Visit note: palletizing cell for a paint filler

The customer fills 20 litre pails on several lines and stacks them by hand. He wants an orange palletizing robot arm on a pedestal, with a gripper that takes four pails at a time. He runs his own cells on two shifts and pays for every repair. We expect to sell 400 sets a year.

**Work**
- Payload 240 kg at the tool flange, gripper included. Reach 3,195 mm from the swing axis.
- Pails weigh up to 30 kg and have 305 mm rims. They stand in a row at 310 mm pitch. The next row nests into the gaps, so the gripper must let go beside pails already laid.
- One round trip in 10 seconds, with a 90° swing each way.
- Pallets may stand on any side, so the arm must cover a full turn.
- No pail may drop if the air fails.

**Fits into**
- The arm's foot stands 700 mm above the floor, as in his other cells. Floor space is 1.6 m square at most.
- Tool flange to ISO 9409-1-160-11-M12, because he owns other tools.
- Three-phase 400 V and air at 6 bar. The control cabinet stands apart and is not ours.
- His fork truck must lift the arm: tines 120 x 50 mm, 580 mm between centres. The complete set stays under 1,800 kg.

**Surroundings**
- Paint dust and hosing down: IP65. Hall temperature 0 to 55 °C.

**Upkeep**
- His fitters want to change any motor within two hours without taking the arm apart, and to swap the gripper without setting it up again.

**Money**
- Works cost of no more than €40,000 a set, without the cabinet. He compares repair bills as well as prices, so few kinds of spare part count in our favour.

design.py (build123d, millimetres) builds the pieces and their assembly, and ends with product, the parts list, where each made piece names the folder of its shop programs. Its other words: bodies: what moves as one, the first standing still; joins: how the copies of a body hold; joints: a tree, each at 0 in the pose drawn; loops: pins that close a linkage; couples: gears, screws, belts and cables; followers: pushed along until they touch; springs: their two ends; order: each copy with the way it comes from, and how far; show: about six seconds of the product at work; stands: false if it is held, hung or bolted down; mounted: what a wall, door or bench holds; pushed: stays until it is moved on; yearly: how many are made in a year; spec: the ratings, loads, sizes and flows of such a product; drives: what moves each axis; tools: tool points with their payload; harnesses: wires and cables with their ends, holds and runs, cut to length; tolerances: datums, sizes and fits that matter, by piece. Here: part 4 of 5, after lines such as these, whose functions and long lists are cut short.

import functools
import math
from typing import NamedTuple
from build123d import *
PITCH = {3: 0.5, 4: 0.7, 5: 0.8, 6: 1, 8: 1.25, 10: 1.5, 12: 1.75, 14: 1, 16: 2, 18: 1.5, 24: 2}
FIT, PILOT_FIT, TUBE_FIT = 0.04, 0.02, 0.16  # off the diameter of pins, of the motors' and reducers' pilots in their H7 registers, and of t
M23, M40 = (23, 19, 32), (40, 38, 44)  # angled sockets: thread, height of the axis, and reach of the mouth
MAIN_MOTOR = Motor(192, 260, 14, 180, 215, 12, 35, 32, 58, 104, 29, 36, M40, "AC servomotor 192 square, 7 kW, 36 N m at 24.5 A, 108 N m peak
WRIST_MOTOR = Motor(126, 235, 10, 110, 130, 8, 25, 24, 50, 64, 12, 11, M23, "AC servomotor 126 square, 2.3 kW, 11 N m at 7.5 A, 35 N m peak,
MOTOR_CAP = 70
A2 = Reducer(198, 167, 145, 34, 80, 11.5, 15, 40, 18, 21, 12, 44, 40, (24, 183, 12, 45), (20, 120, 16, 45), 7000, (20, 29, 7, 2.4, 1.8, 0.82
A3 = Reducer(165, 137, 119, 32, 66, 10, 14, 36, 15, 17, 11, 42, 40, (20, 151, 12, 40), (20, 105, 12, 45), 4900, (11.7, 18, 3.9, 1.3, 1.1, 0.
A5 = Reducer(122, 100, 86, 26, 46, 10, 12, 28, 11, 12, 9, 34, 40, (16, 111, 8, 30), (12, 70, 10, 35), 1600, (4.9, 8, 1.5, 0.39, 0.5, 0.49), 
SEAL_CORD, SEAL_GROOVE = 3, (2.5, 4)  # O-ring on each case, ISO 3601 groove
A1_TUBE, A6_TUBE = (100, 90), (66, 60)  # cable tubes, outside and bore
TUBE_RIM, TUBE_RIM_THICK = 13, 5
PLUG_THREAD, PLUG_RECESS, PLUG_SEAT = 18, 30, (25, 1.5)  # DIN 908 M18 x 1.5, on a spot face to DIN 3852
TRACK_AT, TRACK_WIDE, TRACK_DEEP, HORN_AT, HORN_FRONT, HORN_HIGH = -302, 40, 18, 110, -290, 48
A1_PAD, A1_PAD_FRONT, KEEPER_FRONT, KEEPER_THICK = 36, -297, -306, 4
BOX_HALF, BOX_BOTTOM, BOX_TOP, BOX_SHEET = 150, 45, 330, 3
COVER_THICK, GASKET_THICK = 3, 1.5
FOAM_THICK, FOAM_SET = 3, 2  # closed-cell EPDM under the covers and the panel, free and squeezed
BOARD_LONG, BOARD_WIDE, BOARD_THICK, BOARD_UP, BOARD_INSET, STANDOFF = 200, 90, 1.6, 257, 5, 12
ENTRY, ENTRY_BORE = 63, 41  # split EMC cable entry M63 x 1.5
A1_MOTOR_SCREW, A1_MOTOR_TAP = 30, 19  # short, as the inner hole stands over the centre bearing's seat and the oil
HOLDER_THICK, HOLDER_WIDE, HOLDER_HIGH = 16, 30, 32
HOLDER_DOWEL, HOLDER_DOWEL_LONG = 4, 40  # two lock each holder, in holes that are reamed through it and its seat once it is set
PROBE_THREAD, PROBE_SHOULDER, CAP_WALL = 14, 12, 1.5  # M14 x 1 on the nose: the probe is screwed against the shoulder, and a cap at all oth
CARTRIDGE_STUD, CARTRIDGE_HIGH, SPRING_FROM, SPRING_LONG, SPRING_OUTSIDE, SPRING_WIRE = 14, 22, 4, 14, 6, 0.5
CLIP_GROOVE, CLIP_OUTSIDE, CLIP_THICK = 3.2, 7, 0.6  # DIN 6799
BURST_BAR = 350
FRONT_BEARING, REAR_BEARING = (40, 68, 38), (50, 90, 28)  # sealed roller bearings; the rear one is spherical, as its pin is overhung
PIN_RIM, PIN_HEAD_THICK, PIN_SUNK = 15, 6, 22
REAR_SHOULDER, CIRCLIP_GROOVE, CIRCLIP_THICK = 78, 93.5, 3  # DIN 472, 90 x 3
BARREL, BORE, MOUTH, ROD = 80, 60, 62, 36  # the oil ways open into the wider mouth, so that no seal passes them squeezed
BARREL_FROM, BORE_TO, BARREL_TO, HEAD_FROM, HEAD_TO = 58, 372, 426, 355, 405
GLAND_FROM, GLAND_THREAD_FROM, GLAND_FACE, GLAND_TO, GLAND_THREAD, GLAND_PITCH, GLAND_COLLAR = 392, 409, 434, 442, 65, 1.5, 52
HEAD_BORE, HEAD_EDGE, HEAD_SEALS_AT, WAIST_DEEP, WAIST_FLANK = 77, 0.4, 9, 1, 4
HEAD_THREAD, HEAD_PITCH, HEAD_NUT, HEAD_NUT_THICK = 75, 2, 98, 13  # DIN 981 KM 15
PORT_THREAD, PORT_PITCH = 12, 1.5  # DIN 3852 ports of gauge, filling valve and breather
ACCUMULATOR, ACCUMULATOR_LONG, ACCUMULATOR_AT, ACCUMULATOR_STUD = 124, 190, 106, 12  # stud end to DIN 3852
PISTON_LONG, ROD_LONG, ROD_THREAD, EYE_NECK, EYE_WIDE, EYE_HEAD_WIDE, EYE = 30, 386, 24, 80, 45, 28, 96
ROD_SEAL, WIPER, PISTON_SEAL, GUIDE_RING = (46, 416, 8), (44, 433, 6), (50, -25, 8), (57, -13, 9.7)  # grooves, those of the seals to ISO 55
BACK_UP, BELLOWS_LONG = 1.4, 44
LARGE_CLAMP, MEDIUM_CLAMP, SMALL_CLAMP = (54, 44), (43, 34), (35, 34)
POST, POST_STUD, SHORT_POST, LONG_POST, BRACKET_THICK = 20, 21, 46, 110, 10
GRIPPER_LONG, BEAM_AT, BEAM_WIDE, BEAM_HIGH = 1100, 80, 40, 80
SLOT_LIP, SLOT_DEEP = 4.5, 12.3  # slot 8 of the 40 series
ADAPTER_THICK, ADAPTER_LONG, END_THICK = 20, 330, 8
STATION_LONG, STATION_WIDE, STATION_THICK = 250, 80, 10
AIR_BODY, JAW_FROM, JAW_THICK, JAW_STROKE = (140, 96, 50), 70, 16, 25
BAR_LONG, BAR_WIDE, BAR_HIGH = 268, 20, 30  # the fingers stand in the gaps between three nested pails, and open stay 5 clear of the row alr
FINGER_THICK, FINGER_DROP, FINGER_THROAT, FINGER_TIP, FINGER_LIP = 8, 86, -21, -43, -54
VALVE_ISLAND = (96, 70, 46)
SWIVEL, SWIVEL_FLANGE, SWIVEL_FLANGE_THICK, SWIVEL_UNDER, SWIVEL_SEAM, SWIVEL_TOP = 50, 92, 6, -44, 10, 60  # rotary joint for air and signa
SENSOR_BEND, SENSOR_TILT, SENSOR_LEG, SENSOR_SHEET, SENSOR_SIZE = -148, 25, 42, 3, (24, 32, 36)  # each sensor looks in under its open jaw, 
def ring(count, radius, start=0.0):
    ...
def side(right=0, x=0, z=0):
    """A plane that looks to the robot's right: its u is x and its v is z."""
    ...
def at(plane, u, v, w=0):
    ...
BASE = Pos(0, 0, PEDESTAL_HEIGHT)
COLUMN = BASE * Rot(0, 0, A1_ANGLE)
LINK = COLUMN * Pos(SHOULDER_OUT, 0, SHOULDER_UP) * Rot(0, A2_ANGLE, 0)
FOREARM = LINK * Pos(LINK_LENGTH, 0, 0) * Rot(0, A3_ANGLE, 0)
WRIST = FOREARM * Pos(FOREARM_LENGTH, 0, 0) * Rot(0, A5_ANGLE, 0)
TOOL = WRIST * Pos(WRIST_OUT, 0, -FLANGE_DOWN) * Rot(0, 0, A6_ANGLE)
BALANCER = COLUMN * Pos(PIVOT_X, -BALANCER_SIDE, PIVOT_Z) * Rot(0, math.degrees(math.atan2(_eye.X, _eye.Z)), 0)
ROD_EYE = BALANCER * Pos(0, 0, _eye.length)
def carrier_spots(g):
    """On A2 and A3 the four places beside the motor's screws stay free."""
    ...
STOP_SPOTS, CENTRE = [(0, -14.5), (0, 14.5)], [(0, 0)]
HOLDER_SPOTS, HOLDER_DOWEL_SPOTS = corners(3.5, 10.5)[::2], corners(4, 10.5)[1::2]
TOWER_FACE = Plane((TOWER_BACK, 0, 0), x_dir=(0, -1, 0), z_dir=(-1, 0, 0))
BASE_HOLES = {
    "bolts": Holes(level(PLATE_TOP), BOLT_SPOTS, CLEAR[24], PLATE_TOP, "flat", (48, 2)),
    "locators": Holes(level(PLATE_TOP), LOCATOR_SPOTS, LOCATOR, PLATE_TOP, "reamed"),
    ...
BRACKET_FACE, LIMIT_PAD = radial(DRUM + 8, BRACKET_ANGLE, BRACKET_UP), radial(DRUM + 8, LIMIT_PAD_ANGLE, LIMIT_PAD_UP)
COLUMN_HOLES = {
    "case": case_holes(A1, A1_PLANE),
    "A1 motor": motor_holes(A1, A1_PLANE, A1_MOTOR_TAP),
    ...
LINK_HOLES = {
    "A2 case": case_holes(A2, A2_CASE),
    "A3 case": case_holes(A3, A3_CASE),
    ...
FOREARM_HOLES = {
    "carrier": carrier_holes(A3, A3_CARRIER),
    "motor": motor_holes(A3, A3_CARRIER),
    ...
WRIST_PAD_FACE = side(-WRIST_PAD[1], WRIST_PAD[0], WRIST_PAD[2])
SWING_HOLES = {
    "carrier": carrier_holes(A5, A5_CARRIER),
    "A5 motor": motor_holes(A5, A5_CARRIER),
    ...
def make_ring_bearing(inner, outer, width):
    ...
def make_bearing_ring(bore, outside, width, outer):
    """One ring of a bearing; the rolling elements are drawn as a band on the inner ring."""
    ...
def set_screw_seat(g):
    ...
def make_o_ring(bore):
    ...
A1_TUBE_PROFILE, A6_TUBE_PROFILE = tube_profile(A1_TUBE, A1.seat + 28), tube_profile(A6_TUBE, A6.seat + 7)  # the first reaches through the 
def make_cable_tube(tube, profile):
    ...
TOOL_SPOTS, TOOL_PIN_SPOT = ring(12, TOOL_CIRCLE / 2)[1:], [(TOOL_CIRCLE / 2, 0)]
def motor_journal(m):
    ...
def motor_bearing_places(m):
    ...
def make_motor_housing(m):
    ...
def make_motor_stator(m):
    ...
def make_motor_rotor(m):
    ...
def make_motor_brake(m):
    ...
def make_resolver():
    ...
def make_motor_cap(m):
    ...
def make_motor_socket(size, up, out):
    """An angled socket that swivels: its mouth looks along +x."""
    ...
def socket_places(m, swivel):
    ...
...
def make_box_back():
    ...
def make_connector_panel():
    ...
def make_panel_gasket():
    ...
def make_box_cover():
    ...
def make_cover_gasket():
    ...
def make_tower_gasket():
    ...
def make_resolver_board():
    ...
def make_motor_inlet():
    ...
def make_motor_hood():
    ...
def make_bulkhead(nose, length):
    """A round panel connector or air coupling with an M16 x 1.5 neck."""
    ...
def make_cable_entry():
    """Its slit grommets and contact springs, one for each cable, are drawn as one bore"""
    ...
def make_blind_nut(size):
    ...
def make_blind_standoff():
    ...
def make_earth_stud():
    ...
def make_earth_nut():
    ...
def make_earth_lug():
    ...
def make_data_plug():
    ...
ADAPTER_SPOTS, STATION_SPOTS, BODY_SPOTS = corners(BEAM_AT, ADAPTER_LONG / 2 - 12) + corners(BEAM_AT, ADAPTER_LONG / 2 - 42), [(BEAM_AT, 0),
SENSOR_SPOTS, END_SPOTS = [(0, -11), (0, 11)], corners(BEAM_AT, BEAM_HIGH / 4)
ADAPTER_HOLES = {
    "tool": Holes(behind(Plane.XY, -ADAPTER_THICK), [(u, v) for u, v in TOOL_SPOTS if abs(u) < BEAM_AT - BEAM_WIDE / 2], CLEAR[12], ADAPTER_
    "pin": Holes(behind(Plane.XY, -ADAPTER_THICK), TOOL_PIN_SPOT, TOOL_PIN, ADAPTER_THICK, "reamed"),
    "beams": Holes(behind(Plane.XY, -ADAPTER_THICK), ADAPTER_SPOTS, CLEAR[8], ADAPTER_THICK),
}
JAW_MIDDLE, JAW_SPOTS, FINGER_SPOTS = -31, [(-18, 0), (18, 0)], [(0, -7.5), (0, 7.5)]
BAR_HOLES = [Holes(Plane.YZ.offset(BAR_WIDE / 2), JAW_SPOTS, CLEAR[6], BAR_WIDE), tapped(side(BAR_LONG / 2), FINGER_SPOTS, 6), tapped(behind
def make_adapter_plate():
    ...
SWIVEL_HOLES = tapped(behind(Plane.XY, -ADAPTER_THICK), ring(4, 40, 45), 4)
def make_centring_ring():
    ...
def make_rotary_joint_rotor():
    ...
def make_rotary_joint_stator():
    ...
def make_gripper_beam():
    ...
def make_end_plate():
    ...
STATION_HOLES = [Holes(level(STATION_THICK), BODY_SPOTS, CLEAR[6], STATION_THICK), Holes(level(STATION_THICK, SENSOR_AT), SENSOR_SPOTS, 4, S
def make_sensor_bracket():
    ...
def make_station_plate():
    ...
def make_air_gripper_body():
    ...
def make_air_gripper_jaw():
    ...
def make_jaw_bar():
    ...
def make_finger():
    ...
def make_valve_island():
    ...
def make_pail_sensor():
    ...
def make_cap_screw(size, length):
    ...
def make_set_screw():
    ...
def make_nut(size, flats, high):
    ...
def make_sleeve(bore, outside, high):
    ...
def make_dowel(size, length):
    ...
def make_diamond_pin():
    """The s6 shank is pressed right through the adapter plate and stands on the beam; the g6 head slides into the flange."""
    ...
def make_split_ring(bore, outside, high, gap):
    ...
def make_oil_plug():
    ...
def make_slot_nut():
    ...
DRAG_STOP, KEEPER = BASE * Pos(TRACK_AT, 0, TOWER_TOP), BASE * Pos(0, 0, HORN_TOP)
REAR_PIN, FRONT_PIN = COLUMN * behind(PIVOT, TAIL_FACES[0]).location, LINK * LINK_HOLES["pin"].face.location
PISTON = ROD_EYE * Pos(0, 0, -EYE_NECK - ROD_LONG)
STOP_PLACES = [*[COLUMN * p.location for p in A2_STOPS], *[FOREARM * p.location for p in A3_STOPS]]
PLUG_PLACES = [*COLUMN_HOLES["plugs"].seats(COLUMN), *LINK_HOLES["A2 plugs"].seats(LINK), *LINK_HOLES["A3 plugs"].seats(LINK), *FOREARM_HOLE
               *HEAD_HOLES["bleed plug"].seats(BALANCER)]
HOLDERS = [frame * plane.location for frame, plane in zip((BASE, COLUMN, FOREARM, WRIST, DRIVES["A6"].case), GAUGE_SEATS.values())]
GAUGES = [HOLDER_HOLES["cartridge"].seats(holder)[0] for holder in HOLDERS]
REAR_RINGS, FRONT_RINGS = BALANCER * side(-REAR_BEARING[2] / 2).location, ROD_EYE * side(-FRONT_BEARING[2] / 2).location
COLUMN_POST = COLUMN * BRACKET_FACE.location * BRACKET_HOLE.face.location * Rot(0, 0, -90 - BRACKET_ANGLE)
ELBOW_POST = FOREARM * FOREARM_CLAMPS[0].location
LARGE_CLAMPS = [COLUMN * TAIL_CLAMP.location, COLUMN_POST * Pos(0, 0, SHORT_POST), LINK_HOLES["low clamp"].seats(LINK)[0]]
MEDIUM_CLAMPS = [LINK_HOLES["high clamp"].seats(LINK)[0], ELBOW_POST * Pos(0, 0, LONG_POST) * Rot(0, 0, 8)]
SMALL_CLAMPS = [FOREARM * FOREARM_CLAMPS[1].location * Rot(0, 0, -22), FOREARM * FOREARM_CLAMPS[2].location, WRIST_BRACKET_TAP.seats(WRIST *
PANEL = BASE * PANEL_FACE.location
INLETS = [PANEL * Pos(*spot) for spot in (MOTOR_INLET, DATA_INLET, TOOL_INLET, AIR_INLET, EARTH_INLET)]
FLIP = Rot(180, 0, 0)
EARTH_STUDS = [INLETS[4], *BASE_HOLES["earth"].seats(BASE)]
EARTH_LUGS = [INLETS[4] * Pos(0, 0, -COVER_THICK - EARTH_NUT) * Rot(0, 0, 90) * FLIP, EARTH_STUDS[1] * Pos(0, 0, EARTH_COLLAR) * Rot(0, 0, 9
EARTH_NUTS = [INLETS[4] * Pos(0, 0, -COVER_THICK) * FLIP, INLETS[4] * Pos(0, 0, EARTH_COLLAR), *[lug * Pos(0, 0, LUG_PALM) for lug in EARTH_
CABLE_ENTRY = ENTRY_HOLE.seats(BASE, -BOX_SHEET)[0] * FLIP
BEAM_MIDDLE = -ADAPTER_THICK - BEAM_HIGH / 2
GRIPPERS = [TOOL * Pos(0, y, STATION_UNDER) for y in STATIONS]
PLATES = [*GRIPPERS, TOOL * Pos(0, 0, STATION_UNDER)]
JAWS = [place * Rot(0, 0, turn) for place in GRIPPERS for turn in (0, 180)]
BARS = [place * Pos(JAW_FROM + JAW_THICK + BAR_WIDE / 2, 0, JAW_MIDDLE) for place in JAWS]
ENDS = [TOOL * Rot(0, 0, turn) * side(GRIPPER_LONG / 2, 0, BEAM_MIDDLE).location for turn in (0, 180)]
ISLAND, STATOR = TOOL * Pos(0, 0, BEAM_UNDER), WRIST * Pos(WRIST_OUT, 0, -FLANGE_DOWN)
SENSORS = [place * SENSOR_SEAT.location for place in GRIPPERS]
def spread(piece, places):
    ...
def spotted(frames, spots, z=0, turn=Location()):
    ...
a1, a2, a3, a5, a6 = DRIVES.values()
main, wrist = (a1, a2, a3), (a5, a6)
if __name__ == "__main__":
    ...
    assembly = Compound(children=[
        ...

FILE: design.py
        *spread(make_motor_rotor(MAIN_MOTOR), [d.motor for d in main]),  # Main motor rotor
        *spread(make_ring_bearing(motor_journal(MAIN_MOTOR), 2 * motor_journal(MAIN_MOTOR) + 1, 16), [d.motor * place for d in main for place in motor_bearing_places(MAIN_MOTOR)]),  # Main motor bearing
        *spread(make_motor_brake(MAIN_MOTOR), [d.motor * Pos(0, 0, MOTOR_CAP - MAIN_MOTOR.length) for d in main]),  # Main motor brake
        *spread(make_motor_cap(MAIN_MOTOR), [d.motor * Pos(0, 0, MOTOR_CAP - MAIN_MOTOR.length) for d in main]),  # Main motor cap
        *spread(make_resolver(), [d.motor * Pos(0, 0, 4 - MAIN_MOTOR.length) for d in main]),  # Main motor resolver
        *spread(make_motor_socket(*MAIN_MOTOR.power_socket), [d.motor * socket_places(MAIN_MOTOR, d.swivel)[0] for d in main]),  # Main motor power socket
        *spread(make_motor_socket(*M23), [d.motor * socket_places(MAIN_MOTOR, d.swivel)[1] for d in main]),  # Main motor signal socket
        *spread(make_cap_screw(MAIN_MOTOR.screw, A1_MOTOR_SCREW), COLUMN_HOLES["A1 motor"].seats(COLUMN, MAIN_MOTOR.flange)),  # A1 motor screw
        *spread(make_cap_screw(MAIN_MOTOR.screw, MAIN_MOTOR.screw_length), spotted([a2.motor, a3.motor], ring(4, MAIN_MOTOR.circle / 2, 45), -MAIN_MOTOR.flange, FLIP)),  # Main motor screw
        *spread(make_motor_housing(WRIST_MOTOR), [d.motor for d in wrist]),  # Wrist motor housing
        *spread(make_motor_stator(WRIST_MOTOR), [d.motor for d in wrist]),  # Wrist motor stator
        *spread(make_motor_rotor(WRIST_MOTOR), [d.motor for d in wrist]),  # Wrist motor rotor
        *spread(make_ring_bearing(motor_journal(WRIST_MOTOR), 2 * motor_journal(WRIST_MOTOR) + 1, 16), [d.motor * place for d in wrist for place in motor_bearing_places(WRIST_MOTOR)]),  # Wrist motor bearing
        *spread(make_motor_brake(WRIST_MOTOR), [d.motor * Pos(0, 0, MOTOR_CAP - WRIST_MOTOR.length) for d in wrist]),  # Wrist motor brake
        *spread(make_motor_cap(WRIST_MOTOR), [d.motor * Pos(0, 0, MOTOR_CAP - WRIST_MOTOR.length) for d in wrist]),  # Wrist motor cap
        *spread(make_resolver(), [d.motor * Pos(0, 0, 4 - WRIST_MOTOR.length) for d in wrist]),  # Wrist motor resolver
        *spread(make_motor_socket(*WRIST_MOTOR.power_socket), [d.motor * socket_places(WRIST_MOTOR, d.swivel)[0] for d in wrist]),  # Wrist motor power socket
        *spread(make_motor_socket(*M23), [d.motor * socket_places(WRIST_MOTOR, d.swivel)[1] for d in wrist]),  # Wrist motor signal socket
        *spread(make_cap_screw(WRIST_MOTOR.screw, WRIST_MOTOR.screw_length), spotted([d.motor for d in wrist], ring(4, WRIST_MOTOR.circle / 2, 45), -WRIST_MOTOR.flange, FLIP)),  # Wrist motor screw
        *spread(make_set_screw(), [d.motor * set_screw_seat(d.gear).location for d in DRIVES.values()]),  # Set screw
        COLUMN * COLUMN_HOLES["tube"].face.location * make_cable_tube(A1_TUBE, A1_TUBE_PROFILE),  # A1 cable tube-1
        WRIST * SWING_HOLES["tube"].face.location * make_cable_tube(A6_TUBE, A6_TUBE_PROFILE),  # A6 cable tube-1
        *spread(make_cap_screw(5, 12), COLUMN_HOLES["tube"].seats(COLUMN, TUBE_RIM_THICK) + SWING_HOLES["tube"].seats(WRIST, TUBE_RIM_THICK)),  # Tube screw
        *spread(make_oil_plug(), PLUG_PLACES),  # Oil plug
        *spread(make_gauge_holder(), HOLDERS),  # Gauge holder
        *spread(make_cap_screw(4, 40), spotted(HOLDERS, HOLDER_SPOTS, HOLDER_HIGH)),  # Holder screw
        *spread(make_dowel(HOLDER_DOWEL, HOLDER_DOWEL_LONG), spotted(HOLDERS, HOLDER_DOWEL_SPOTS, HOLDER_HIGH - HOLDER_DOWEL_LONG)),  # Holder dowel
        *spread(make_gauge_cartridge(), GAUGES),  # Gauge cartridge
        *spread(make_gauge_cap(), spotted(GAUGES, CENTRE, PROBE_SHOULDER)),  # Gauge cap
        *spread(make_feeler_pin(), GAUGES),  # Feeler pin
        *spread(make_feeler_spring(), spotted(GAUGES, CENTRE, SPRING_FROM)),  # Feeler spring
        *spread(make_split_ring(CLIP_GROOVE, CLIP_OUTSIDE, CLIP_THICK, 2.9), [gauge * Pos(0, 0, z) for gauge in GAUGES for z in CLIPS_AT]),  # Feeler clip
        DRAG_STOP * make_drag_stop(),  # Drag stop-1
        *spread(make_a1_buffer(), [BASE * Pos(0, s * (HORN_AT - A1_PAD / 2)) for s in (1, -1)]),  # A1 buffer
        KEEPER * make_stop_keeper(),  # Stop keeper-1
        *spread(make_cap_screw(8, 20), KEEPER_HOLES.seats(KEEPER)),  # Keeper screw
        *spread(make_stop_dog(), [hole.seats(LINK, -hole.depth)[0] for hole in (LINK_HOLES["A2 dog"], LINK_HOLES["A3 dog"])]),  # Stop dog
        *spread(make_stop_block(), STOP_PLACES),  # Stop block
        *spread(make_stop_buffer(), STOP_PLACES),  # Stop buffer
        *spread(make_cap_screw(16, 50), [place for frame in STOP_PLACES for place in STOP_HOLES.seats(frame)]),  # Stop screw
        BALANCER * make_rear_eye(),  # Rear eye-1
        BALANCER * make_barrel(),  # Balancer barrel-1
        BALANCER * make_manifold(),  # Manifold-1
        *spread(make_o_ring(HEAD_BORE - 1), [BALANCER * plane.offset(SEAL_GROOVE[1] / 2).location for plane in HEAD_GROOVES]),  # Manifold O-ring
        *spread(make_split_ring(HEAD_BORE, HEAD_GROOVE[0], BACK_UP, 0.2), [BALANCER * plane.offset(SEAL_GROOVE[1]).location for plane in HEAD_GROOVES]),  # Manifold back-up ring
        BALANCER * Pos(0, 0, HEAD_TO) * make_manifold_nut(),  # Manifold nut-1
        HEAD_HOLES["bursting disc"].seats(BALANCER)[0] * make_bursting_disc(),  # Bursting disc-1
        BALANCER * make_gland(),  # Rod gland-1
        BALANCER * Pos(0, 0, sum(ROD_SEAL[1:])) * FLIP * make_u_cup(ROD, ROD_SEAL[0], ROD_SEAL[2] - 0.1),  # Rod seal-1
        BALANCER * Pos(0, 0, WIPER[1]) * make_u_cup(ROD, WIPER[0], WIPER[2] - 0.5),  # Rod wiper-1
        BALANCER * Pos(0, 0, GLAND_SEAL[1] + SEAL_GROOVE[1] / 2) * make_o_ring(GLAND_SEAL[0]),  # Balancer O-ring-1
        BALANCER * Pos(0, 0, GLAND_SEAL[1] + SEAL_GROOVE[1]) * make_split_ring(GLAND_SEAL[0], MOUTH, BACK_UP, 0.2),  # Back-up ring-1
        BREATHER_PORT.seats(BALANCER)[0] * make_breather(),  # Breather-1
        *spread(make_accumulator(), HEAD_HOLES["accumulators"].seats(BALANCER)),  # Accumulator
        HEAD_HOLES["ports"].seats(BALANCER)[0] * make_pressure_gauge(),  # Pressure gauge-1
        HEAD_HOLES["ports"].seats(BALANCER)[1] * make_filling_valve(),  # Filling valve-1
        PISTON * make_piston(),  # Piston-1
        PISTON * Pos(0, 0, PISTON_SEAL[1]) * make_u_cup(PISTON_SEAL[0], BORE, PISTON_SEAL[2] - 0.1),  # Piston seal-1
        PISTON * Pos(0, 0, GUIDE_RING[1]) * make_split_ring(GUIDE_RING[0], BORE - 2 * FIT, GUIDE_RING[2] - 0.2, 2),  # Guide band-1
        PISTON * Pos(0, 0, -SEAL_GROOVE[1] / 2) * make_o_ring(ROD_NECK),  # Rod O-ring-1
        PISTON * make_piston_rod(),  # Piston rod-1
        ROD_EYE * make_rod_eye(),  # Rod eye-1
        BALANCER * Pos(0, 0, GLAND_FACE) * make_bellows(),  # Bellows-1
        REAR_RINGS * make_bearing_ring(*REAR_BEARING, False),  # Rear bearing inner ring-1
        REAR_RINGS * make_bearing_ring(*REAR_BEARING, True),  # Rear bearing outer ring-1
        REAR_RINGS * FLIP * make_split_ring(REAR_SHOULDER + 2, CIRCLIP_GROOVE, CIRCLIP_THICK, 14),  # Circlip-1
        *spread(make_spacer(*REAR_SPACER), [REAR_RINGS * Pos(0, 0, z) for z in (-REAR_SPACER[2], REAR_BEARING[2])]),  # Rear spacer
        REAR_RINGS * Pos(0, 0, -REAR_SPACER[2]) * make_sleeve(*THRUST_WASHER),  # Thrust washer-1
        FRONT_RINGS * make_bearing_ring(*FRONT_BEARING, False),  # Front bearing inner ring-1
        FRONT_RINGS * make_front_outer_ring(),  # Front bearing outer ring-1
        *spread(make_split_ring(*SNAP_RING, 4), [ROD_EYE * side(y).location for y in SNAP_RINGS_AT]),  # Snap ring
        FRONT_RINGS * FLIP * make_spacer(*FRONT_SPACER),  # Front spacer-1
        REAR_PIN * make_rear_pin(),  # Rear pin-1
        FRONT_PIN * make_front_pin(),  # Front pin-1
        REAR_PIN * PIN_END_HOLES.face.location * make_retaining_plate(),  # Retaining plate-1
        *spread(make_cap_screw(6, 16), REAR_HEAD_HOLES.seats(REAR_PIN) + PIN_END_HOLES.seats(REAR_PIN, PIN_HEAD_THICK) + PIN_HEAD_HOLES.seats(FRONT_PIN)),  # Pin screw
        COLUMN * BRACKET_FACE.location * make_column_bracket(),  # Column bracket-1
        WRIST * WRIST_PAD_FACE.location * make_wrist_bracket(),  # Wrist bracket-1
        *spread(make_cap_screw(8, 25), COLUMN_HOLES["bracket"].seats(COLUMN, BRACKET_THICK) + SWING_HOLES["bracket"].seats(WRIST, BRACKET_THICK)),  # Bracket screw
        COLUMN_POST * make_clamp_post(SHORT_POST),  # Short post-1
        COLUMN_POST * Pos(0, 0, -BRACKET_THICK) * FLIP * make_nut(10, 16, 8.4),  # Post nut-1
        ELBOW_POST * make_clamp_post(LONG_POST),  # Long post-1
        *spread(make_conduit_clamp(*LARGE_CLAMP), LARGE_CLAMPS),  # Large clamp
        *spread(make_conduit_clamp(*MEDIUM_CLAMP), MEDIUM_CLAMPS),  # Medium clamp
        *spread(make_conduit_clamp(*SMALL_CLAMP), SMALL_CLAMPS),  # Small clamp
        BASE * TOWER_FACE.location * make_tower_gasket(),  # Tower gasket-1
        BASE * make_box_frame(),  # Box frame-1

        BASE * make_box_back(),  # Box back-1
        *spread(make_cap_screw(8, 20), BASE_HOLES["box"].seats(BASE, GASKET_THICK + BOX_SHEET)),  # Box screw
        *spread(make_cover_gasket(), [BASE * side(y).location for y in (BOX_HALF, -BOX_HALF - FOAM_THICK)]),  # Cover gasket
        *spread(make_box_cover(), [BASE * side(y).location for y in (BOX_HALF + FOAM_SET, -BOX_HALF - FOAM_SET - COVER_THICK)]),  # Box cover
        BASE * BOX_BACK.location * make_panel_gasket(),  # Panel gasket-1
        PANEL * make_connector_panel(),  # Connector panel-1
        *spread(make_cap_screw(5, 12), [place for holes in (*COVER_NUT_HOLES, BACK_NUT_HOLES) for place in holes.seats(BASE, FOAM_SET + COVER_THICK)]),  # Cover screw
        *spread(make_blind_nut(5), [place * FLIP for holes in (*COVER_NUT_HOLES, BACK_NUT_HOLES) for place in holes.seats(BASE, -BOX_SHEET)]),  # Cover nut
        CABLE_ENTRY * make_cable_entry(),  # Cable entry-1
        ENTRY_HOLE.seats(BASE)[0] * make_nut(ENTRY, 75, 8),  # Entry nut-1
        *spread(make_blind_standoff(), STANDOFF_HOLES.seats(BASE, -BOX_SHEET)),  # Standoff
        BASE * BOARD_PLANE.location * make_resolver_board(),  # Resolver board-1
        *spread(make_cap_screw(3, 8), spotted([BASE * BOARD_PLANE.location], BOARD_SPOTS, BOARD_THICK)),  # Board screw
        INLETS[0] * make_motor_inlet(),  # Motor inlet-1
        INLETS[0] * make_motor_hood(),  # Motor plug-1
        *spread(make_cap_screw(4, 12), INLET_NUT_HOLES.seats(PANEL, 4)),  # Inlet screw
        *spread(make_blind_nut(4), [place * FLIP for place in INLET_NUT_HOLES.seats(PANEL, -COVER_THICK)]),  # Panel nut
        INLETS[1] * make_bulkhead(17, 20),  # Data socket-1
        INLETS[1] * make_data_plug(),  # Data plug-1
        INLETS[2] * make_bulkhead(12, 16),  # Tool socket-1
        INLETS[3] * make_bulkhead(14, 22),  # Air coupling-1
        *spread(make_nut(16, 24, 8), [place * Pos(0, 0, -COVER_THICK) * FLIP for place in INLETS[1:4]]),  # Inlet nut
        *spread(make_earth_stud(), EARTH_STUDS),  # Earth stud
        *spread(make_earth_lug(), EARTH_LUGS),  # Earth lug
        *spread(make_earth_nut(), EARTH_NUTS),  # Earth nut
        TOOL * make_adapter_plate(),  # Adapter plate-1
        TOOL * make_centring_ring(),  # Centring ring-1
        TOOL * Pos(*TOOL_PIN_SPOT[0], -ADAPTER_THICK) * make_diamond_pin(),  # Tool dowel-1
        *spread(make_cap_screw(12, 30), ADAPTER_HOLES["tool"].seats(TOOL)),  # Tool screw
        TOOL * make_rotary_joint_rotor(),  # Rotary joint rotor-1
        STATOR * make_rotary_joint_stator(),  # Rotary joint stator-1
        *spread(make_cap_screw(4, 14), SWIVEL_HOLES.seats(TOOL, SWIVEL_FLANGE_THICK)),  # Rotary joint screw
        *spread(make_gripper_beam(), [TOOL * side(0, x, BEAM_MIDDLE).location for x, _ in STATION_SPOTS]),  # Gripper beam
        *spread(make_slot_nut(), spotted([TOOL], ADAPTER_SPOTS, -ADAPTER_THICK - SLOT_LIP) + spotted(PLATES, STATION_SPOTS, STATION_THICK + SLOT_LIP, FLIP)),  # Slot nut
        *spread(make_cap_screw(8, 30), spotted([TOOL], ADAPTER_SPOTS)),  # Beam screw
        *spread(make_end_plate(), ENDS),  # End plate
        *spread(make_cap_screw(8, 20), spotted(ENDS, END_SPOTS, END_THICK)),  # End screw
        *spread(make_station_plate(), PLATES),  # Station plate
        *spread(make_cap_screw(8, 20), spotted(PLATES, STATION_SPOTS, 0, FLIP)),  # Station screw
        *spread(make_air_gripper_body(), GRIPPERS),  # Air gripper body
        *spread(make_air_gripper_jaw(), JAWS),  # Air gripper jaw
        *spread(make_cap_screw(6, 20), spotted(GRIPPERS, BODY_SPOTS, STATION_THICK) + spotted(PLATES[4:], BODY_SPOTS, 0, FLIP)),  # Body screw
        *spread(make_jaw_bar(), BARS),  # Jaw bar
        *spread(make_cap_screw(6, 30), [place for bar in BARS for place in BAR_HOLES[0].seats(bar)]),  # Bar screw
        *spread(make_finger(), [bar * side(y).location for bar in BARS for y in (BAR_LONG / 2, -BAR_LONG / 2 - FINGER_THICK)]),  # Finger
        *spread(make_cap_screw(6, 20), [place for bar in BARS for end in BAR_HOLES[1:] for place in end.seats(bar, FINGER_THICK)]),  # Finger screw
        ISLAND * make_valve_island(),  # Valve island-1
        *spread(make_sensor_bracket(), GRIPPERS),  # Sensor bracket
        *spread(make_pail_sensor(), SENSORS),  # Pail sensor
        *spread(make_cap_screw(4, 12), spotted(SENSORS, SENSOR_SPOTS, -SENSOR_SHEET, FLIP) + [place for frame in GRIPPERS for place in STATION_HOLES[1].seats(frame, SENSOR_SHEET)]),  # Sensor screw
    ])


# ---------------------------------------------------------------- Wiring
# The cabinet is not part of the product; its stop buttons cut the drives and drop the brakes.
#   Drives, 3 x 400 V from the cabinet's amplifiers, through the motor inlet: A1 14.4 A and A3 17.7 A on 6 mm2, A2 23.8 A on 10 mm2 (73 A peak); A5, A6 7.5 A (24 A peak) on 1.5 mm2.
#   The phases and earths of A1 to A3 have the inlet's twelve 40 A poles; the wrist motors and all brakes have those of 16 A.
#   Brakes, 24 V from the cabinet's fused brake outputs, on two cores of each motor's cable: 1.3 A or 0.7 A.
#   Resolver board, 24 V 0.4 A and RS-422 through the data socket; J1 to J5 excite and read each motor's resolver (6 V, 8 kHz, 140 ohms, ratio 0.5) and thermistor.
#   Screens: all ten are earthed all round in the cable entry, on the box's bare wall, and in the motors' metal plugs. Those of the motor cables end on the inlet's screen bar,
#   and those of the resolver and data cables on the board's chassis pins.
#   Gripper, 24 V 0.4 A from the cell's fused outputs through the tool socket and the rotary joint in A6, to the valve island and on to the four pail sensors; air at 6 bar goes the same way.
#   Protective earth, 10 mm2 from both earth terminals of the motor inlet: to the panel's stud, which takes the cell's bonding lead outside, and to a stud in the base.

def point(frame, x=0, y=0, z=0):
    return [round(v, 3) for v in (frame * Pos(x, y, z)).position]


def way(frame, x=0, y=0, z=0):
    return [round(v, 6) for v in (frame * Pos(x, y, z)).position - frame.position]


def led(frame, *spots):
    return [point(frame, *spot) for spot in spots]


def terminal(on, by, frame, spot, out, **more):
    return {"on": on, "by": by, "at": point(frame, *spot), "out": way(frame, *out), **more}


def cable(kind, d, start, finish, nets, colours, amps, first_pins=None, last_pins=None):
    """An end's pins are counted from 1, unless they are given."""
    counted = range(1, len(nets) + 1)
    return {"kind": kind, "d": d, "from": start, "to": finish, "cores": [[net, str(a), str(b), colour, load] for net, a, b, colour, load in zip(nets, first_pins or counted, last_pins or counted, colours, amps)]}


def single_lead(name, first, last, route, *cables, **more):
    return {"name": name, "ends": {"from": first, "to": last}, "runs": [["from", *route, "to"]], "cables": [{"from": "from", "to": "to", **c} for c in cables], **more}


def resolver_nets(axis):
    return [*(f"{axis}_{winding}_{pole}" for winding in ("EXC", "SIN", "COS") for pole in "PN"), f"{axis}_TEMP", "GND", "CHASSIS"]


UP, DOWN, LEFT, RIGHT, AHEAD, BACK = (0, 0, 1), (0, 0, -1), (0, 1, 0), (0, -1, 0), (1, 0, 0), (-1, 0, 0)
DATA_NETS, TOOL_NETS = ["VIN", "GND", "TX_P", "TX_N", "RX_P", "RX_N", "CHASSIS"], ["TOOL_24V", "TOOL_0V", *[f"{use}_{k}" for use in ("VALVE", "PAIL") for k in range(1, 5)], "PRESSURE"]
POWER_COLOURS, SIGNAL_COLOURS = ["brown", "black", "green-yellow", "grey", "red 1 mm2", "blue 1 mm2"], ["white", "brown", "green", "yellow", "grey", "pink", "blue", "red", "black", "violet", "orange"]
TOOL_AMPS, AIR_HOSE = [0.2, 0.4] + [0.05] * 9, {"kind": "white PU hose 8x5", "d": 8}
POWER_CABLES = {"A1": (6, 14), "A2": (10, 17), "A3": (6, 14), "A5": (1.5, 9), "A6": (1.5, 9)}  # mm2 of a phase, and mm across
MOTOR_PINS = [1, 2, 3, 4, 5, 6, 3]  # the screen is clamped in the plug's shell, which is one with its earth contact
HEAVY_POLES, LIGHT_POLES, EARTH_TERMINALS, SCREEN_BAR = range(1, 13), range(13, 31), (31, 32), range(33, 38)

ends = {
    "inlet": terminal("Motor inlet-1", "ferrule", INLETS[0], (0, 0, -10), DOWN, pins={str(k + 1): point(INLETS[0], 8 * (k % 3 - 1), 8 * (k // 3 - 6), -10) for k in range(SCREEN_BAR[-1])}),
    "tool socket": terminal("Tool socket-1", "M12 12", INLETS[2], (0, 0, -15), DOWN),
    "air in": terminal("Air coupling-1", "fitting", INLETS[3], (0, 0, -15), DOWN),
    **{name: terminal(f"Earth stud-{k}", "ring M8", lug, (LUG_REACH, 0, LUG_TUBE / 2), AHEAD, drawn=f"Earth lug-{k}") for k, (name, lug) in enumerate(zip(("earth", "bond"), EARTH_LUGS), 1)},
    "valves": terminal("Rotary joint stator-1", "M12 12", STATOR, (0, 10, SWIVEL_TOP), UP), "air out": terminal("Rotary joint stator-1", "fitting", STATOR, (0, -12, SWIVEL_TOP), UP),
}
cables = [cable("12x0.14 robot cable", 5.8, "tool socket", "valves", TOOL_NETS, SIGNAL_COLOURS, TOOL_AMPS), {**AIR_HOSE, "from": "air in", "to": "air out"}]
heavy, light = iter(HEAVY_POLES), iter(LIGHT_POLES)
for k, (axis, d) in enumerate(DRIVES.items()):
    m, amps, (section, across) = d.gear.motor, d.gear.amps, POWER_CABLES[axis]
    size, n, brake = ("Main", k, 1.3) if m is MAIN_MOTOR else ("Wrist", k - 3, 0.7)
    for use, (thread_size, up, out), poles, place in zip(("power", "signal"), (m.power_socket, M23), (6, 12), socket_places(m, d.swivel)):
        ends[f"{axis} {use}"] = terminal(f"{size} motor {use} socket-{n + 1}", f"M{thread_size} {poles}", d.motor * place, (out, 0, up), AHEAD, keyed="by the length of its branch")
    ends[f"{axis} board"] = {"board": "Resolver board-1", "ref": f"J{k + 1}", "keyed": "by numbered sleeves"}
    inlet_pins = [*(next(heavy if m is MAIN_MOTOR and core < 4 else light) for core in range(6)), SCREEN_BAR[k]]
    cables += [cable(f"4x{section}+2x1 screened robot cable", across, "inlet", f"{axis} power", [f"{axis}_U", f"{axis}_V", "PE", f"{axis}_W", f"{axis}_BRAKE", f"{axis}_BRAKE_0V", "PE"], [*POWER_COLOURS, "screen"],
                     [amps, amps, 0, amps, brake, brake, 0], inlet_pins, MOTOR_PINS),
               cable("8x0.14 screened twisted-pair robot cable", 5.4, f"{axis} board", f"{axis} signal", resolver_nets(axis), [*SIGNAL_COLOURS[:8], "screen"], [0.05] * 8 + [0], RESOLVER_PINS)]

holds = {name: {"by": f"{kind} clamp-{k}", "at": point(place, z=size[1]), "along": way(place, x=1)}
         for kind, size, places, names in (("Large", LARGE_CLAMP, LARGE_CLAMPS, ("tail", "column", "hood")), ("Medium", MEDIUM_CLAMP, MEDIUM_CLAMPS, ("link", "elbow")), ("Small", SMALL_CLAMP, SMALL_CLAMPS, ("forearm", "hand hole", "wrist")))
         for k, (place, name) in enumerate(zip(places, names), 1)}
holds["base"] = {"by": "Cable entry-1", "at": point(CABLE_ENTRY, z=3), "along": way(CABLE_ENTRY, z=1)}
runs = [
    {"via": ["inlet", 227, "base"], "cover": "ties"}, ["tool socket", 190, "base"], ["air in", 217, "base"],
    ["earth", 165, *led(BASE, (-510, -105, 175)), "inlet"], ["bond", 230, *led(BASE, (-400, -120, 215)), "inlet"],
    *[[f"{axis} board", 230, *led(BASE, (-440, -0.7 * u + 10, 195)), "base"] for axis, (u, _) in zip(DRIVES, RESOLVER_SOCKETS)],
    {"via": ["base", 1680, *led(BASE, (-225, -40, 100), (-195, -155, 55), (-150, -285, 40), (-40, -355, 30), (75, -300, 30), (105, -165, 35), (65, -45, 100), (10, 10, 215), (0, 0, 420), (-20, 0, 540), (-120, 5, 555)), "tail"],
     "cover": "braid"},  # a wide loop lies loose on the glide plate, so that A1's twist spreads over the whole run: 107 degrees a metre
    ["tail", 420, *led(COLUMN, (-355, 25, 570)), "A1 power"], ["tail", 430, *led(COLUMN, (-335, 45, 590)), "A1 signal"],
    ["tail", 860, *led(COLUMN, (-365, 50, 610), (-230, 120, 715), (60, 205, 770)), "A2 power"], ["tail", 870, *led(COLUMN, (-345, 70, 610), (-220, 145, 712), (70, 240, 770)), "A2 signal"],
    {"via": ["tail", 670, *led(COLUMN, (-390, -50, 490), (-420, -190, 480), (-330, -320, 495)), "column"], "cover": "conduit 40"},
    {"via": ["column", 795, *led(COLUMN, (30, -350, 470), (220, -330, 490), (315, -270, 620)), "hood"], "cover": "conduit 40"},
    {"via": ["hood", 1145, "link"], "cover": "braid"},
    {"via": ["link", 780, *led(LINK, (1380, -290, 0), (1440, -340, -90), (1370, -340, -210)), "elbow"], "cover": "conduit 32"},
    ["elbow", 680, *led(FOREARM, (335, -185, 175), (270, -40, 250), (140, 115, 225)), "A3 power"], ["elbow", 730, *led(FOREARM, (320, -185, 170), (255, -30, 235), (135, 150, 200)), "A3 signal"],
    {"via": ["elbow", 258, "forearm", 505, "hand hole", 475, *led(FOREARM, (1090, -150, -10), (1220, -170, -30)), "wrist"], "cover": "conduit 26"},
    ["wrist", 600, *led(WRIST, (190, -90, -15), (205, 20, -20), (165, 150, -10), (175, 260, 60)), "A5 power"], ["wrist", 610, *led(WRIST, (180, -90, -25), (195, 20, -30), (150, 150, -20), (190, 290, 55)), "A5 signal"],
    ["wrist", 385, *led(WRIST, (210, -105, -15), (235, 10, -25)), "A6 power"], ["wrist", 400, *led(WRIST, (210, -105, -5), (235, 10, -5)), "A6 signal"],
    ["wrist", 490, *led(WRIST, (215, -130, 0), (285, -60, 45), (280, 10, -70)), "valves"], ["wrist", 545, *led(WRIST, (230, -135, 0), (300, -70, 45), (280, -12, -70)), "air out"],
]
HARNESSES = [
    {"name": "Arm", "after": "Cover screw-15", "ends": ends, "holds": holds, "runs": runs, "cables": cables, "wires": [["PE", f"{end}.1", f"inlet.{pin}", "10 mm2 green-yellow flex"] for end, pin in zip(("earth", "bond"), EARTH_TERMINALS)]},
    single_lead("Data", {"board": "Resolver board-1", "ref": "J6"}, terminal("Data socket-1", "lead", INLETS[1], (0, 0, -15), DOWN), [200],
         cable("6x0.25 screened twisted-pair cable", 6, "from", "to", DATA_NETS, [*SIGNAL_COLOURS[:6], "screen"], [0.4] * 2 + [0.05] * 4 + [0], DATA_PINS), after="Cover screw-15"),
    single_lead("Valve lead", terminal("Rotary joint rotor-1", "lead", TOOL, (0, -SWIVEL / 2, SWIVEL_UNDER + 9), RIGHT), terminal("Valve island-1", "M12 12", ISLAND, (0, -VALVE_ISLAND[1] / 2, 20), RIGHT), [170],
         cable("12x0.14 robot cable", 5.8, "from", "to", TOOL_NETS, SIGNAL_COLOURS, TOOL_AMPS), after="Tool screw-1"),
    single_lead("Valve air", terminal("Rotary joint rotor-1", "fitting", TOOL, (0, SWIVEL / 2, SWIVEL_UNDER + 9), LEFT), terminal("Valve island-1", "fitting", ISLAND, (0, VALVE_ISLAND[1] / 2, 10), LEFT), [175], AIR_HOSE, after="Tool screw-1"),
    *[single_lead(f"Pail sensor {k}", terminal("Valve island-1", "M8 3", ISLAND, (x, hand * VALVE_ISLAND[1] / 2, 24), (0, hand, 0), keyed="by numbered sleeves"),
           terminal(f"Pail sensor-{k}", "M8 3", sensor, (0, out * SENSOR_SIZE[1] / 2, 14), (0, out, 0)), [length, *led(ISLAND, (x, hand * inside, 20), (-BEAM_AT, hand * under, -6))], {"kind": "3x0.25 sensor cable", "d": 4, "amps": 0.05})
      for k, (sensor, hand, out, x, inside, under, length) in enumerate(zip(SENSORS, (-1, -1, 1, 1), (1, -1, 1, -1), (27, -27, -27, 27), (120, 200, 200, 120), (250, 280, 280, 250), (425, 380, 380, 425)), 1)],
    *[single_lead(f"Gripper {k} {use}", terminal("Valve island-1", "fitting", ISLAND, (x, hand * VALVE_ISLAND[1] / 2, 12), (0, hand, 0)), terminal(f"Air gripper body-{k}", "fitting", frame, (x, -hand * AIR_BODY[1] / 2, -10), (0, -hand, 0)), [length],
           {"kind": f"{colour} PU hose 4x2.5", "d": 4})
      for k, (frame, hand, port, length) in enumerate(zip(GRIPPERS, (-1, -1, 1, 1), (14, 39, 39, 14), (405, 95, 95, 405)), 1) for use, colour, x in (("open", "blue", port), ("shut", "red", -port))],
    single_lead("Motor cable", terminal("Motor inlet-1", "heavy-duty", INLETS[0], (0, -85, 74), RIGHT, drawn="Motor plug-1"), {"by": "open", "at": [-1000, -65, 15], "out": AHEAD}, [1050, [-730, -65, 400], [-800, -65, 90]],
         {"kind": "4x10+8x6+18x1.5 screened cable", "d": 28, "amps": A2.amps}),
    single_lead("Data cable", terminal("Data socket-1", "M17 6", INLETS[1], (0, -42, 55), RIGHT, drawn="Data plug-1"), {"by": "open", "at": [-1000, 60, 6], "out": AHEAD}, [1180, [-700, 60, 400], [-780, 60, 60]],
         {"kind": "6x0.34 screened twisted-pair cable", "d": 9, "amps": 0.4}),
]


# ---------------------------------------------------------------- The product

ORANGE, BLACK, DARK_GREY, LIGHT_GREY = "#f4581c paint", "#1d1f23 paint", "#33373f paint", "#c4c8cc paint"
S235, S355, C45, AL6061 = "mild steel S235", "structural steel S355", "steel C45", "aluminium 6061-T6"


def copies(name, last, first=1):
    return [f"{name}-{k}" for k in range(first, last + 1)]


def thread(male, size, start, end, spots=CENTRE, plane=Plane.XY, pitch=None):
    return [{"male": male, "d": size, "pitch": pitch or PITCH[size], "from": point(plane.location, u, v, start), "to": point(plane.location, u, v, end)} for u, v in spots]


def bought(name, finish, grams, material="steel", **more):
    return {"bought": name, "finish": finish, "material": material, "grams": round(grams), **more}


def put(names, frame, direction, travel):
    return {"put": [names] if isinstance(names, str) else names, "from": way(frame, *direction), "travel": travel}


MADE = {
    "Foot plate": (S235, BLACK), "Pedestal leg": (S235, BLACK), "Pedestal rail": (S235, BLACK), "Cross rail": (S235, BLACK), "Gusset": (S235, BLACK), "Pedestal top": (S235, BLACK),
    "Locating pin": (C45, "blackened steel"), "Sword pin": (C45, "blackened steel"),
    "Base": ("ductile iron", DARK_GREY), "Column": ("ductile iron", ORANGE), "Link arm": ("ductile iron", ORANGE), "Forearm": ("aluminium A356", ORANGE), "Swing frame": ("aluminium A356", ORANGE),
    "Tool flange": ("alloy steel 42CrMo4", "blackened steel"), "A1 cable tube": (AL6061, "aluminium"), "A6 cable tube": (AL6061, "aluminium"),
    "Gauge cartridge": ("stainless steel 303", "stainless steel"), "Drag stop": ("alloy steel 42CrMo4", "zinc steel"), "Stop dog": ("alloy steel 42CrMo4", "zinc steel"), "Stop block": (S355, ORANGE), "Stop buffer": ("TPU", "light grey plastic"),
    "Rear eye": (S355, LIGHT_GREY), "Balancer barrel": (S355, DARK_GREY), "Manifold": (S355, BLACK), "Rod gland": ("ductile iron", "blackened steel"), "Piston": ("ductile iron", "steel"),
    "Piston rod": ("alloy steel 42CrMo4", "chrome"), "Rod eye": (S355, BLACK), "Rear pin": ("case-hardening steel 16MnCr5", "blackened steel"), "Front pin": ("case-hardening steel 16MnCr5", "blackened steel"),
    "Retaining plate": (S235, "zinc steel"), "Column bracket": (S235, BLACK), "Wrist bracket": (S235, BLACK), "Short post": ("free-cutting steel 11SMnPb30", "zinc steel"), "Long post": ("free-cutting steel 11SMnPb30", "zinc steel"),
    "Tower gasket": ("rubber NBR", "black rubber"), "Cover gasket": ("foam", "black rubber"), "Box frame": ("steel DC01", DARK_GREY), "Box back": ("steel DC01", DARK_GREY), "Box cover": ("steel DC01", DARK_GREY),
    "Resolver board": ("FR4", "green"), "Adapter plate": (AL6061, "aluminium"), "Centring ring": (AL6061, "aluminium"), "Gripper beam": ("aluminium 6063-T6", "aluminium"), "End plate": (AL6061, "aluminium"),
    "Station plate": (AL6061, "aluminium"), "Jaw bar": (AL6061, "aluminium"), "Finger": ("stainless steel 304", "stainless steel"),
    "Sensor bracket": ("aluminium 5052-H32", "aluminium"), "Connector panel": ("steel DC01", DARK_GREY), "Panel gasket": ("foam", "black rubber"), "A1 buffer": ("TPU", "light grey plastic"), "Stop keeper": (S235, DARK_GREY),
    "Gauge holder": (S235, "zinc steel"), "Feeler pin": ("stainless steel 420", "stainless steel"), "Feeler spring": ("stainless steel 304", "stainless steel"),
    "Rear spacer": (S355, "zinc steel"), "Front spacer": (S355, "zinc steel"), "Thrust washer": ("acetal (POM)", "black plastic"), "Glide plate": ("HDPE", "black plastic"),
}
pieces = {name: {"folder": name.lower().replace(" ", "_"), "material": material, "finish": finish} for name, (material, finish) in MADE.items()}


def planned(*patterns):
    return [t for h in patterns for t in thread(False, h.d, 0, -h.depth, h.spots, h.face, h.pitch)]


for name, threads in {
    "Gauge cartridge": thread(True, 10, -3, -CARTRIDGE_STUD) + thread(True, PROBE_THREAD, PROBE_SHOULDER + 2, CARTRIDGE_HIGH), "Gauge holder": planned(HOLDER_HOLES["cartridge"]),
    "Short post": thread(True, 10, -3, -POST_STUD), "Long post": thread(True, 10, -3, -POST_STUD),
    "Forearm": planned(FOREARM_HOLES["clamp 1"]), "Rod eye": planned(ROD_EYE_HOLE), "Jaw bar": planned(*BAR_HOLES[1:]),
    "Piston rod": thread(True, ROD_THREAD, -4, -ROD_STUD) + thread(True, ROD_THREAD, ROD_LONG + 4, ROD_LONG + ROD_STUD), "Piston": thread(False, ROD_THREAD, -4, -PISTON_LONG),
    "Rod gland": thread(True, GLAND_THREAD, BARREL_TO - 3, GLAND_THREAD_FROM, pitch=GLAND_PITCH),
    "Balancer barrel": thread(False, GLAND_THREAD, BARREL_TO, GLAND_THREAD_FROM, pitch=GLAND_PITCH) + thread(True, HEAD_THREAD, BARREL_TO, HEAD_TO, pitch=HEAD_PITCH),
}.items():
    pieces[name]["threads"] = threads

# Screws are class 10.9, and 12.9 in the reducers. Studs, set screws, piston, rod eye, gland and manifold nut are set with thread lock, and the flanges of motors and cable tubes with surface sealant
pieces |= {name: {"bought": size} for name, size in {
    "Base washer": "ISO7089 M24", "Base bolt": "ISO4017 M24x80", "Base nut": "ISO4032 M24", "Tube screw": "ISO4762 M5x12", "Post nut": "ISO4032 M10", "Stop screw": "ISO4762 M16x50", "Pin screw": "ISO4762 M6x16",
    "Bracket screw": "ISO4762 M8x25", "Box screw": "ISO4762 M8x20", "Cover screw": "ISO4762 M5x12", "Board screw": "ISO4762 M3x8", "Inlet screw": "ISO4762 M4x12", "Inlet nut": "ISO4035 M16x1.5",
    "Tool screw": "ISO4762 M12x30", "Beam screw": "ISO4762 M8x30", "End screw": "ISO4762 M8x20", "Station screw": "ISO4762 M8x20",
    "Body screw": "ISO4762 M6x20", "Bar screw": "ISO4762 M6x30", "Finger screw": "ISO4762 M6x20", "Sensor screw": "ISO4762 M4x12", "Set screw": "ISO4026 M6x8", "Balancer O-ring": "ORING 57x3",
    "Rod O-ring": "ORING 21x3", "A3 carrier washer": "ISO7089 M12", "A5 carrier washer": "ISO7089 M10", "Holder screw": "ISO4762 M4x40", "Feeler clip": "DIN6799 3.2", "Keeper screw": "ISO4762 M8x20",
    "Rotary joint screw": "ISO4762 M4x14", "Manifold O-ring": f"ORING {HEAD_BORE - 1}x{SEAL_CORD}", "Holder dowel": "ISO2338 4x40",
}.items()}
AIR_GRIPPER = "wide parallel air gripper, two cylinders 32 x 25 timed by rack and pinion, 435 N each at 6 bar"
MOTOR_CONNECTOR, DATA_CONNECTOR = "modular heavy-duty connector 24 B, 690 V, poles 1 to 12 of 40 A and 13 to 30 of 16 A, with screen bar, EMC hood and locking levers", "M17 data connector, 6 poles, screened, panel socket with angled plug"
NECK = thread(True, 16, 0, -15, pitch=1.5)
ROTARY_JOINT = "rotary joint for robot flanges: slip ring with 12 ways of 2 A round one air passage, 10 bar, IP65"
pieces |= {
    "Oil plug": bought("screw plug M18x1.5 with captive FKM seal, 400 bar", "blackened steel", 32, threads=thread(True, PLUG_THREAD, 0, -12)),
    "Gauge cap": bought("protective screw cap M14x1 with sealing rim", "black plastic", 1, "PP", threads=thread(False, PROBE_THREAD, 0, CARTRIDGE_HIGH - PROBE_SHOULDER + 1)),
    "Drain plug": bought("screw plug M10x1 with captive FKM seal", "blackened steel", 8, threads=thread(True, 10, 0, -8, pitch=1)),
    "Reducer dowel": bought("hardened dowel pin with pulling thread, ISO 8735 10 m6 x 30", "bright steel", 16), "Tool dowel": bought("diamond locating pin, hardened and ground: head 12 g6 x 10, press-fit shank 12 s6 x 20", "bright steel", 23),
    "Rod seal": bought("U-cup rod seal 36 x 46 x 8, polyurethane, 400 bar", "blue", 5, "rubber"), "Rod wiper": bought("wiper seal 36 x 44 x 6, polyurethane", "blue", 3, "rubber"),
    "Piston seal": bought("U-cup piston seal 60 x 50 x 8, polyurethane with anti-extrusion ring, 400 bar", "blue", 7, "rubber"),
    "Guide band": bought("guide strip 9.5 x 1.5, PTFE with bronze, cut to length", "brown plastic", 8, "PTFE", flexible=True), "Back-up ring": bought("split back-up ring 57 x 62 x 1.4", "white plastic", 2, "PTFE", flexible=True),
    "Manifold back-up ring": bought("split back-up ring 77 x 82 x 1.4", "white plastic", 2, "PTFE", flexible=True),
    "Manifold nut": bought("slotted lock nut DIN 981 KM 15, M75x2", "blackened steel", 310, threads=thread(False, HEAD_THREAD, 0, HEAD_NUT_THICK, pitch=HEAD_PITCH)),
    "Bursting disc": bought(f"bursting disc plug M18x1.5 with captive FKM seal, reverse buckling, {BURST_BAR} bar", "stainless steel", 30, "stainless steel 316", threads=thread(True, PLUG_THREAD, 0, -12)),
    "Breather": bought("hooded breather filter M12x1.5 with captive seal, water-repellent sintered cup 10 um, 150 l/min at 0.1 bar", "stainless steel", 40, "stainless steel 303", threads=thread(True, PORT_THREAD, 0, -8, pitch=PORT_PITCH)),
    "Accumulator": bought("diaphragm accumulator 0.95 l, 350 bar, nitrogen, M18x1.5 stud with captive seal", BLACK, 4200, threads=thread(True, PLUG_THREAD, 0, -ACCUMULATOR_STUD)),
    "Pressure gauge": bought("pressure gauge 63, 0 to 400 bar, back entry M12x1.5 with captive seal", "white paint", 210, threads=thread(True, PORT_THREAD, 0, -12, pitch=PORT_PITCH)),
    "Filling valve": bought("hydraulic filling valve M12x1.5, 400 bar, with captive seal and cap", "yellow plastic", 70, threads=thread(True, PORT_THREAD, 0, -12, pitch=PORT_PITCH)),
    "Bellows": bought("rod bellows 36 x 72, 40 to 350 long, with a band clip on each cuff", "black rubber", 90, "rubber NBR"),
    **{f"{name} bearing {part} ring": bought(sold, "bright steel", grams / 2) for part in ("inner", "outer") for name, sold, grams in (
        ("Front", "sealed full-complement roller bearing SL04 5008-PP, 40 x 68 x 38, C 79 kN, C0 116 kN", 540), ("Rear", "sealed spherical roller bearing BS2-2210-2RS, 50 x 90 x 28, C 104 kN, C0 108 kN", 700),
        ("A1 centre", "ball bearing 61824, 120 x 150 x 16", 560), ("A6 centre", "ball bearing 61816, 80 x 100 x 10", 150))},
    "Circlip": bought("bore circlip DIN 472 90 x 3, groove 93.5 x 3.15", "blackened spring steel", 36, "spring steel"), "Snap ring": bought("shaft circlip without lugs WRE 68 x 2, groove 66 x 2", "blackened spring steel", 15, "spring steel"),
    "Earth stud": bought("earth stud M8, double ended, with hexagon collar and captive seal", "nickel", 32, "brass", threads=thread(True, 8, 0, -EARTH_END) + thread(True, 8, EARTH_COLLAR, EARTH_COLLAR + EARTH_END)),
    "Earth nut": bought("serrated flange nut M8, class 8, zinc plated, DIN 6923", "zinc steel", 8, threads=thread(False, 8, 0, EARTH_NUT)), "Earth lug": bought("bare ring terminal 10 mm2, M8", "tin", 4, "copper"),
    "Standoff": bought("self-clinching standoff M3 x 12, blind thread, steel", "zinc steel", 1, threads=thread(False, 3, STANDOFF, STANDOFF - 8)),
    "Rotary joint rotor": bought(ROTARY_JOINT, "aluminium", 300, "aluminium"), "Rotary joint stator": bought(ROTARY_JOINT, "aluminium", 300, "aluminium"),
    **{name: bought(f"blind self-clinching nut M{size}, knurled", "zinc steel", size - 2, threads=thread(False, size, -1.4, 7)) for name, size in (("Cover nut", 5), ("Panel nut", 4))},
    "Cable entry": bought("split EMC cable gland M63x1.5 with slit grommets, strain relief and a contact spring all round each screen, IP65", "nickel", 390, "brass", threads=thread(True, ENTRY, 0, -14, pitch=1.5)),
    "Entry nut": bought("split EMC lock nut M63x1.5 with cutting teeth", "nickel", 110, "brass", threads=thread(False, ENTRY, 0, 8, pitch=1.5)),
    **{f"{name} clamp": bought(f"two-screw conduit clamp {size[0]} with M10 stud", "zinc steel", 3 * size[0], threads=thread(True, 10, 0, -11)) for name, size in (("Large", LARGE_CLAMP), ("Medium", MEDIUM_CLAMP), ("Small", SMALL_CLAMP))},
    "Motor inlet": bought(MOTOR_CONNECTOR, LIGHT_GREY, 380, "aluminium"), "Motor plug": bought(MOTOR_CONNECTOR, LIGHT_GREY, 520, "aluminium"),

    "Data socket": bought(DATA_CONNECTOR, "nickel", 40, "brass", threads=NECK + thread(True, 17, 10, 20, pitch=1)), "Data plug": bought(DATA_CONNECTOR, "nickel", 80, "brass", threads=thread(False, 17, 10, 20, pitch=1)),
    "Tool socket": bought("M12 panel feed-through, 12 poles", "nickel", 30, "brass", threads=NECK), "Air coupling": bought("bulkhead push-in coupling for 8 mm hose", "nickel", 40, "brass", threads=NECK),
    "Slot nut": bought("T-slot nut, slot 8, M8, slide-in", "zinc steel", 13, threads=thread(False, 8, 1.2, -6.4)),
    "Air gripper body": bought(AIR_GRIPPER, "aluminium", 1400, "aluminium", threads=thread(False, 6, 0, -13, BODY_SPOTS)),
    "Air gripper jaw": bought(AIR_GRIPPER, "bright steel", 230, threads=thread(False, 6, 0, -13, JAW_SPOTS, at(Plane.YZ, 0, JAW_MIDDLE, JAW_FROM + JAW_THICK))),
    "Valve island": bought("valve island, four 5/2 solenoid valves 24 V 1 W, with check valves and pressure switch", "dark grey plastic", 420, "aluminium", threads=thread(False, 6, 0, 13, BODY_SPOTS)),
    "Pail sensor": bought("photoelectric sensor 24 V 1 W, M8 socket", "red plastic", 60, "ABS", threads=thread(False, 4, 0, 11, SENSOR_SPOTS)),
}

A3_WASHERS, A5_WASHERS = copies("A3 carrier washer", len(carrier_spots(A3))), copies("A5 carrier washer", len(carrier_spots(A5)))
REAR_RACES, FRONT_RACES = ([f"{end} bearing {part} ring-1" for part in ("inner", "outer")] for end in ("Rear", "Front"))
bodies = {
    "base": ["Base-1"],
    "column": ["Column-1", "A1 cable tube-1", *copies("Tube screw", 3), *copies("Oil plug", 2), *copies("Stop block", 2), *copies("Stop buffer", 2), *copies("Stop screw", 4),
               "Rear pin-1", REAR_RACES[0], *copies("Rear spacer", 2), "Thrust washer-1", "Retaining plate-1", *copies("Pin screw", 4), "Column bracket-1", *copies("Bracket screw", 2), "Short post-1", "Post nut-1", "Large clamp-1", "Large clamp-2"],
    "link arm": ["Link arm-1", *copies("Oil plug", 6, 3), *copies("Stop dog", 2), "Front pin-1", FRONT_RACES[0], "Front spacer-1", *copies("Pin screw", 6, 5), "Large clamp-3", "Medium clamp-1"],
    "forearm": ["Forearm-1", *A3_WASHERS, *copies("Oil plug", 9, 7), *copies("Stop block", 4, 3), *copies("Stop buffer", 4, 3), *copies("Stop screw", 8, 5), "Long post-1", "Medium clamp-2", *copies("Small clamp", 2)],
    "wrist": ["Swing frame-1", *A5_WASHERS, "A6 cable tube-1", "Rotary joint stator-1", *copies("Tube screw", 6, 4), *copies("Oil plug", 11, 10), "Wrist bracket-1", *copies("Bracket screw", 4, 3), "Small clamp-3"],
    "tool": ["Tool flange-1", "Adapter plate-1", "Centring ring-1", "Tool dowel-1", *copies("Tool screw", 6), *copies("Gripper beam", 2), *copies("Slot nut", 18), *copies("Beam screw", 8), *copies("End plate", 2),
             *copies("End screw", 8), *copies("Station plate", 5), *copies("Station screw", 10), *copies("Air gripper body", 4), *copies("Body screw", 20), "Valve island-1",
             "Rotary joint rotor-1", *copies("Rotary joint screw", 4), *copies("Sensor bracket", 4), *copies("Pail sensor", 4), *copies("Sensor screw", 16)],
    "balancer": ["Rear eye-1", "Balancer barrel-1", "Manifold-1", "Rod gland-1", "Rod seal-1", "Rod wiper-1", "Balancer O-ring-1", "Back-up ring-1", "Bellows-1", "Breather-1", *copies("Accumulator", 2),
                 *copies("Manifold O-ring", 2), *copies("Manifold back-up ring", 2), "Manifold nut-1", "Pressure gauge-1", "Filling valve-1", "Bursting disc-1", "Oil plug-12", REAR_RACES[1], "Circlip-1"],
    "balancer rod": ["Piston rod-1", "Piston-1", "Piston seal-1", "Guide band-1", "Rod eye-1", "Rod O-ring-1", FRONT_RACES[1], *copies("Snap ring", 2)],
    "drag stop": ["Drag stop-1"],
}
joints, couples, drives, springs, pressed, reducer_steps, carrier_steps, motor_steps, gauge_steps = [], [], [], [], [], {}, {}, {}, {}
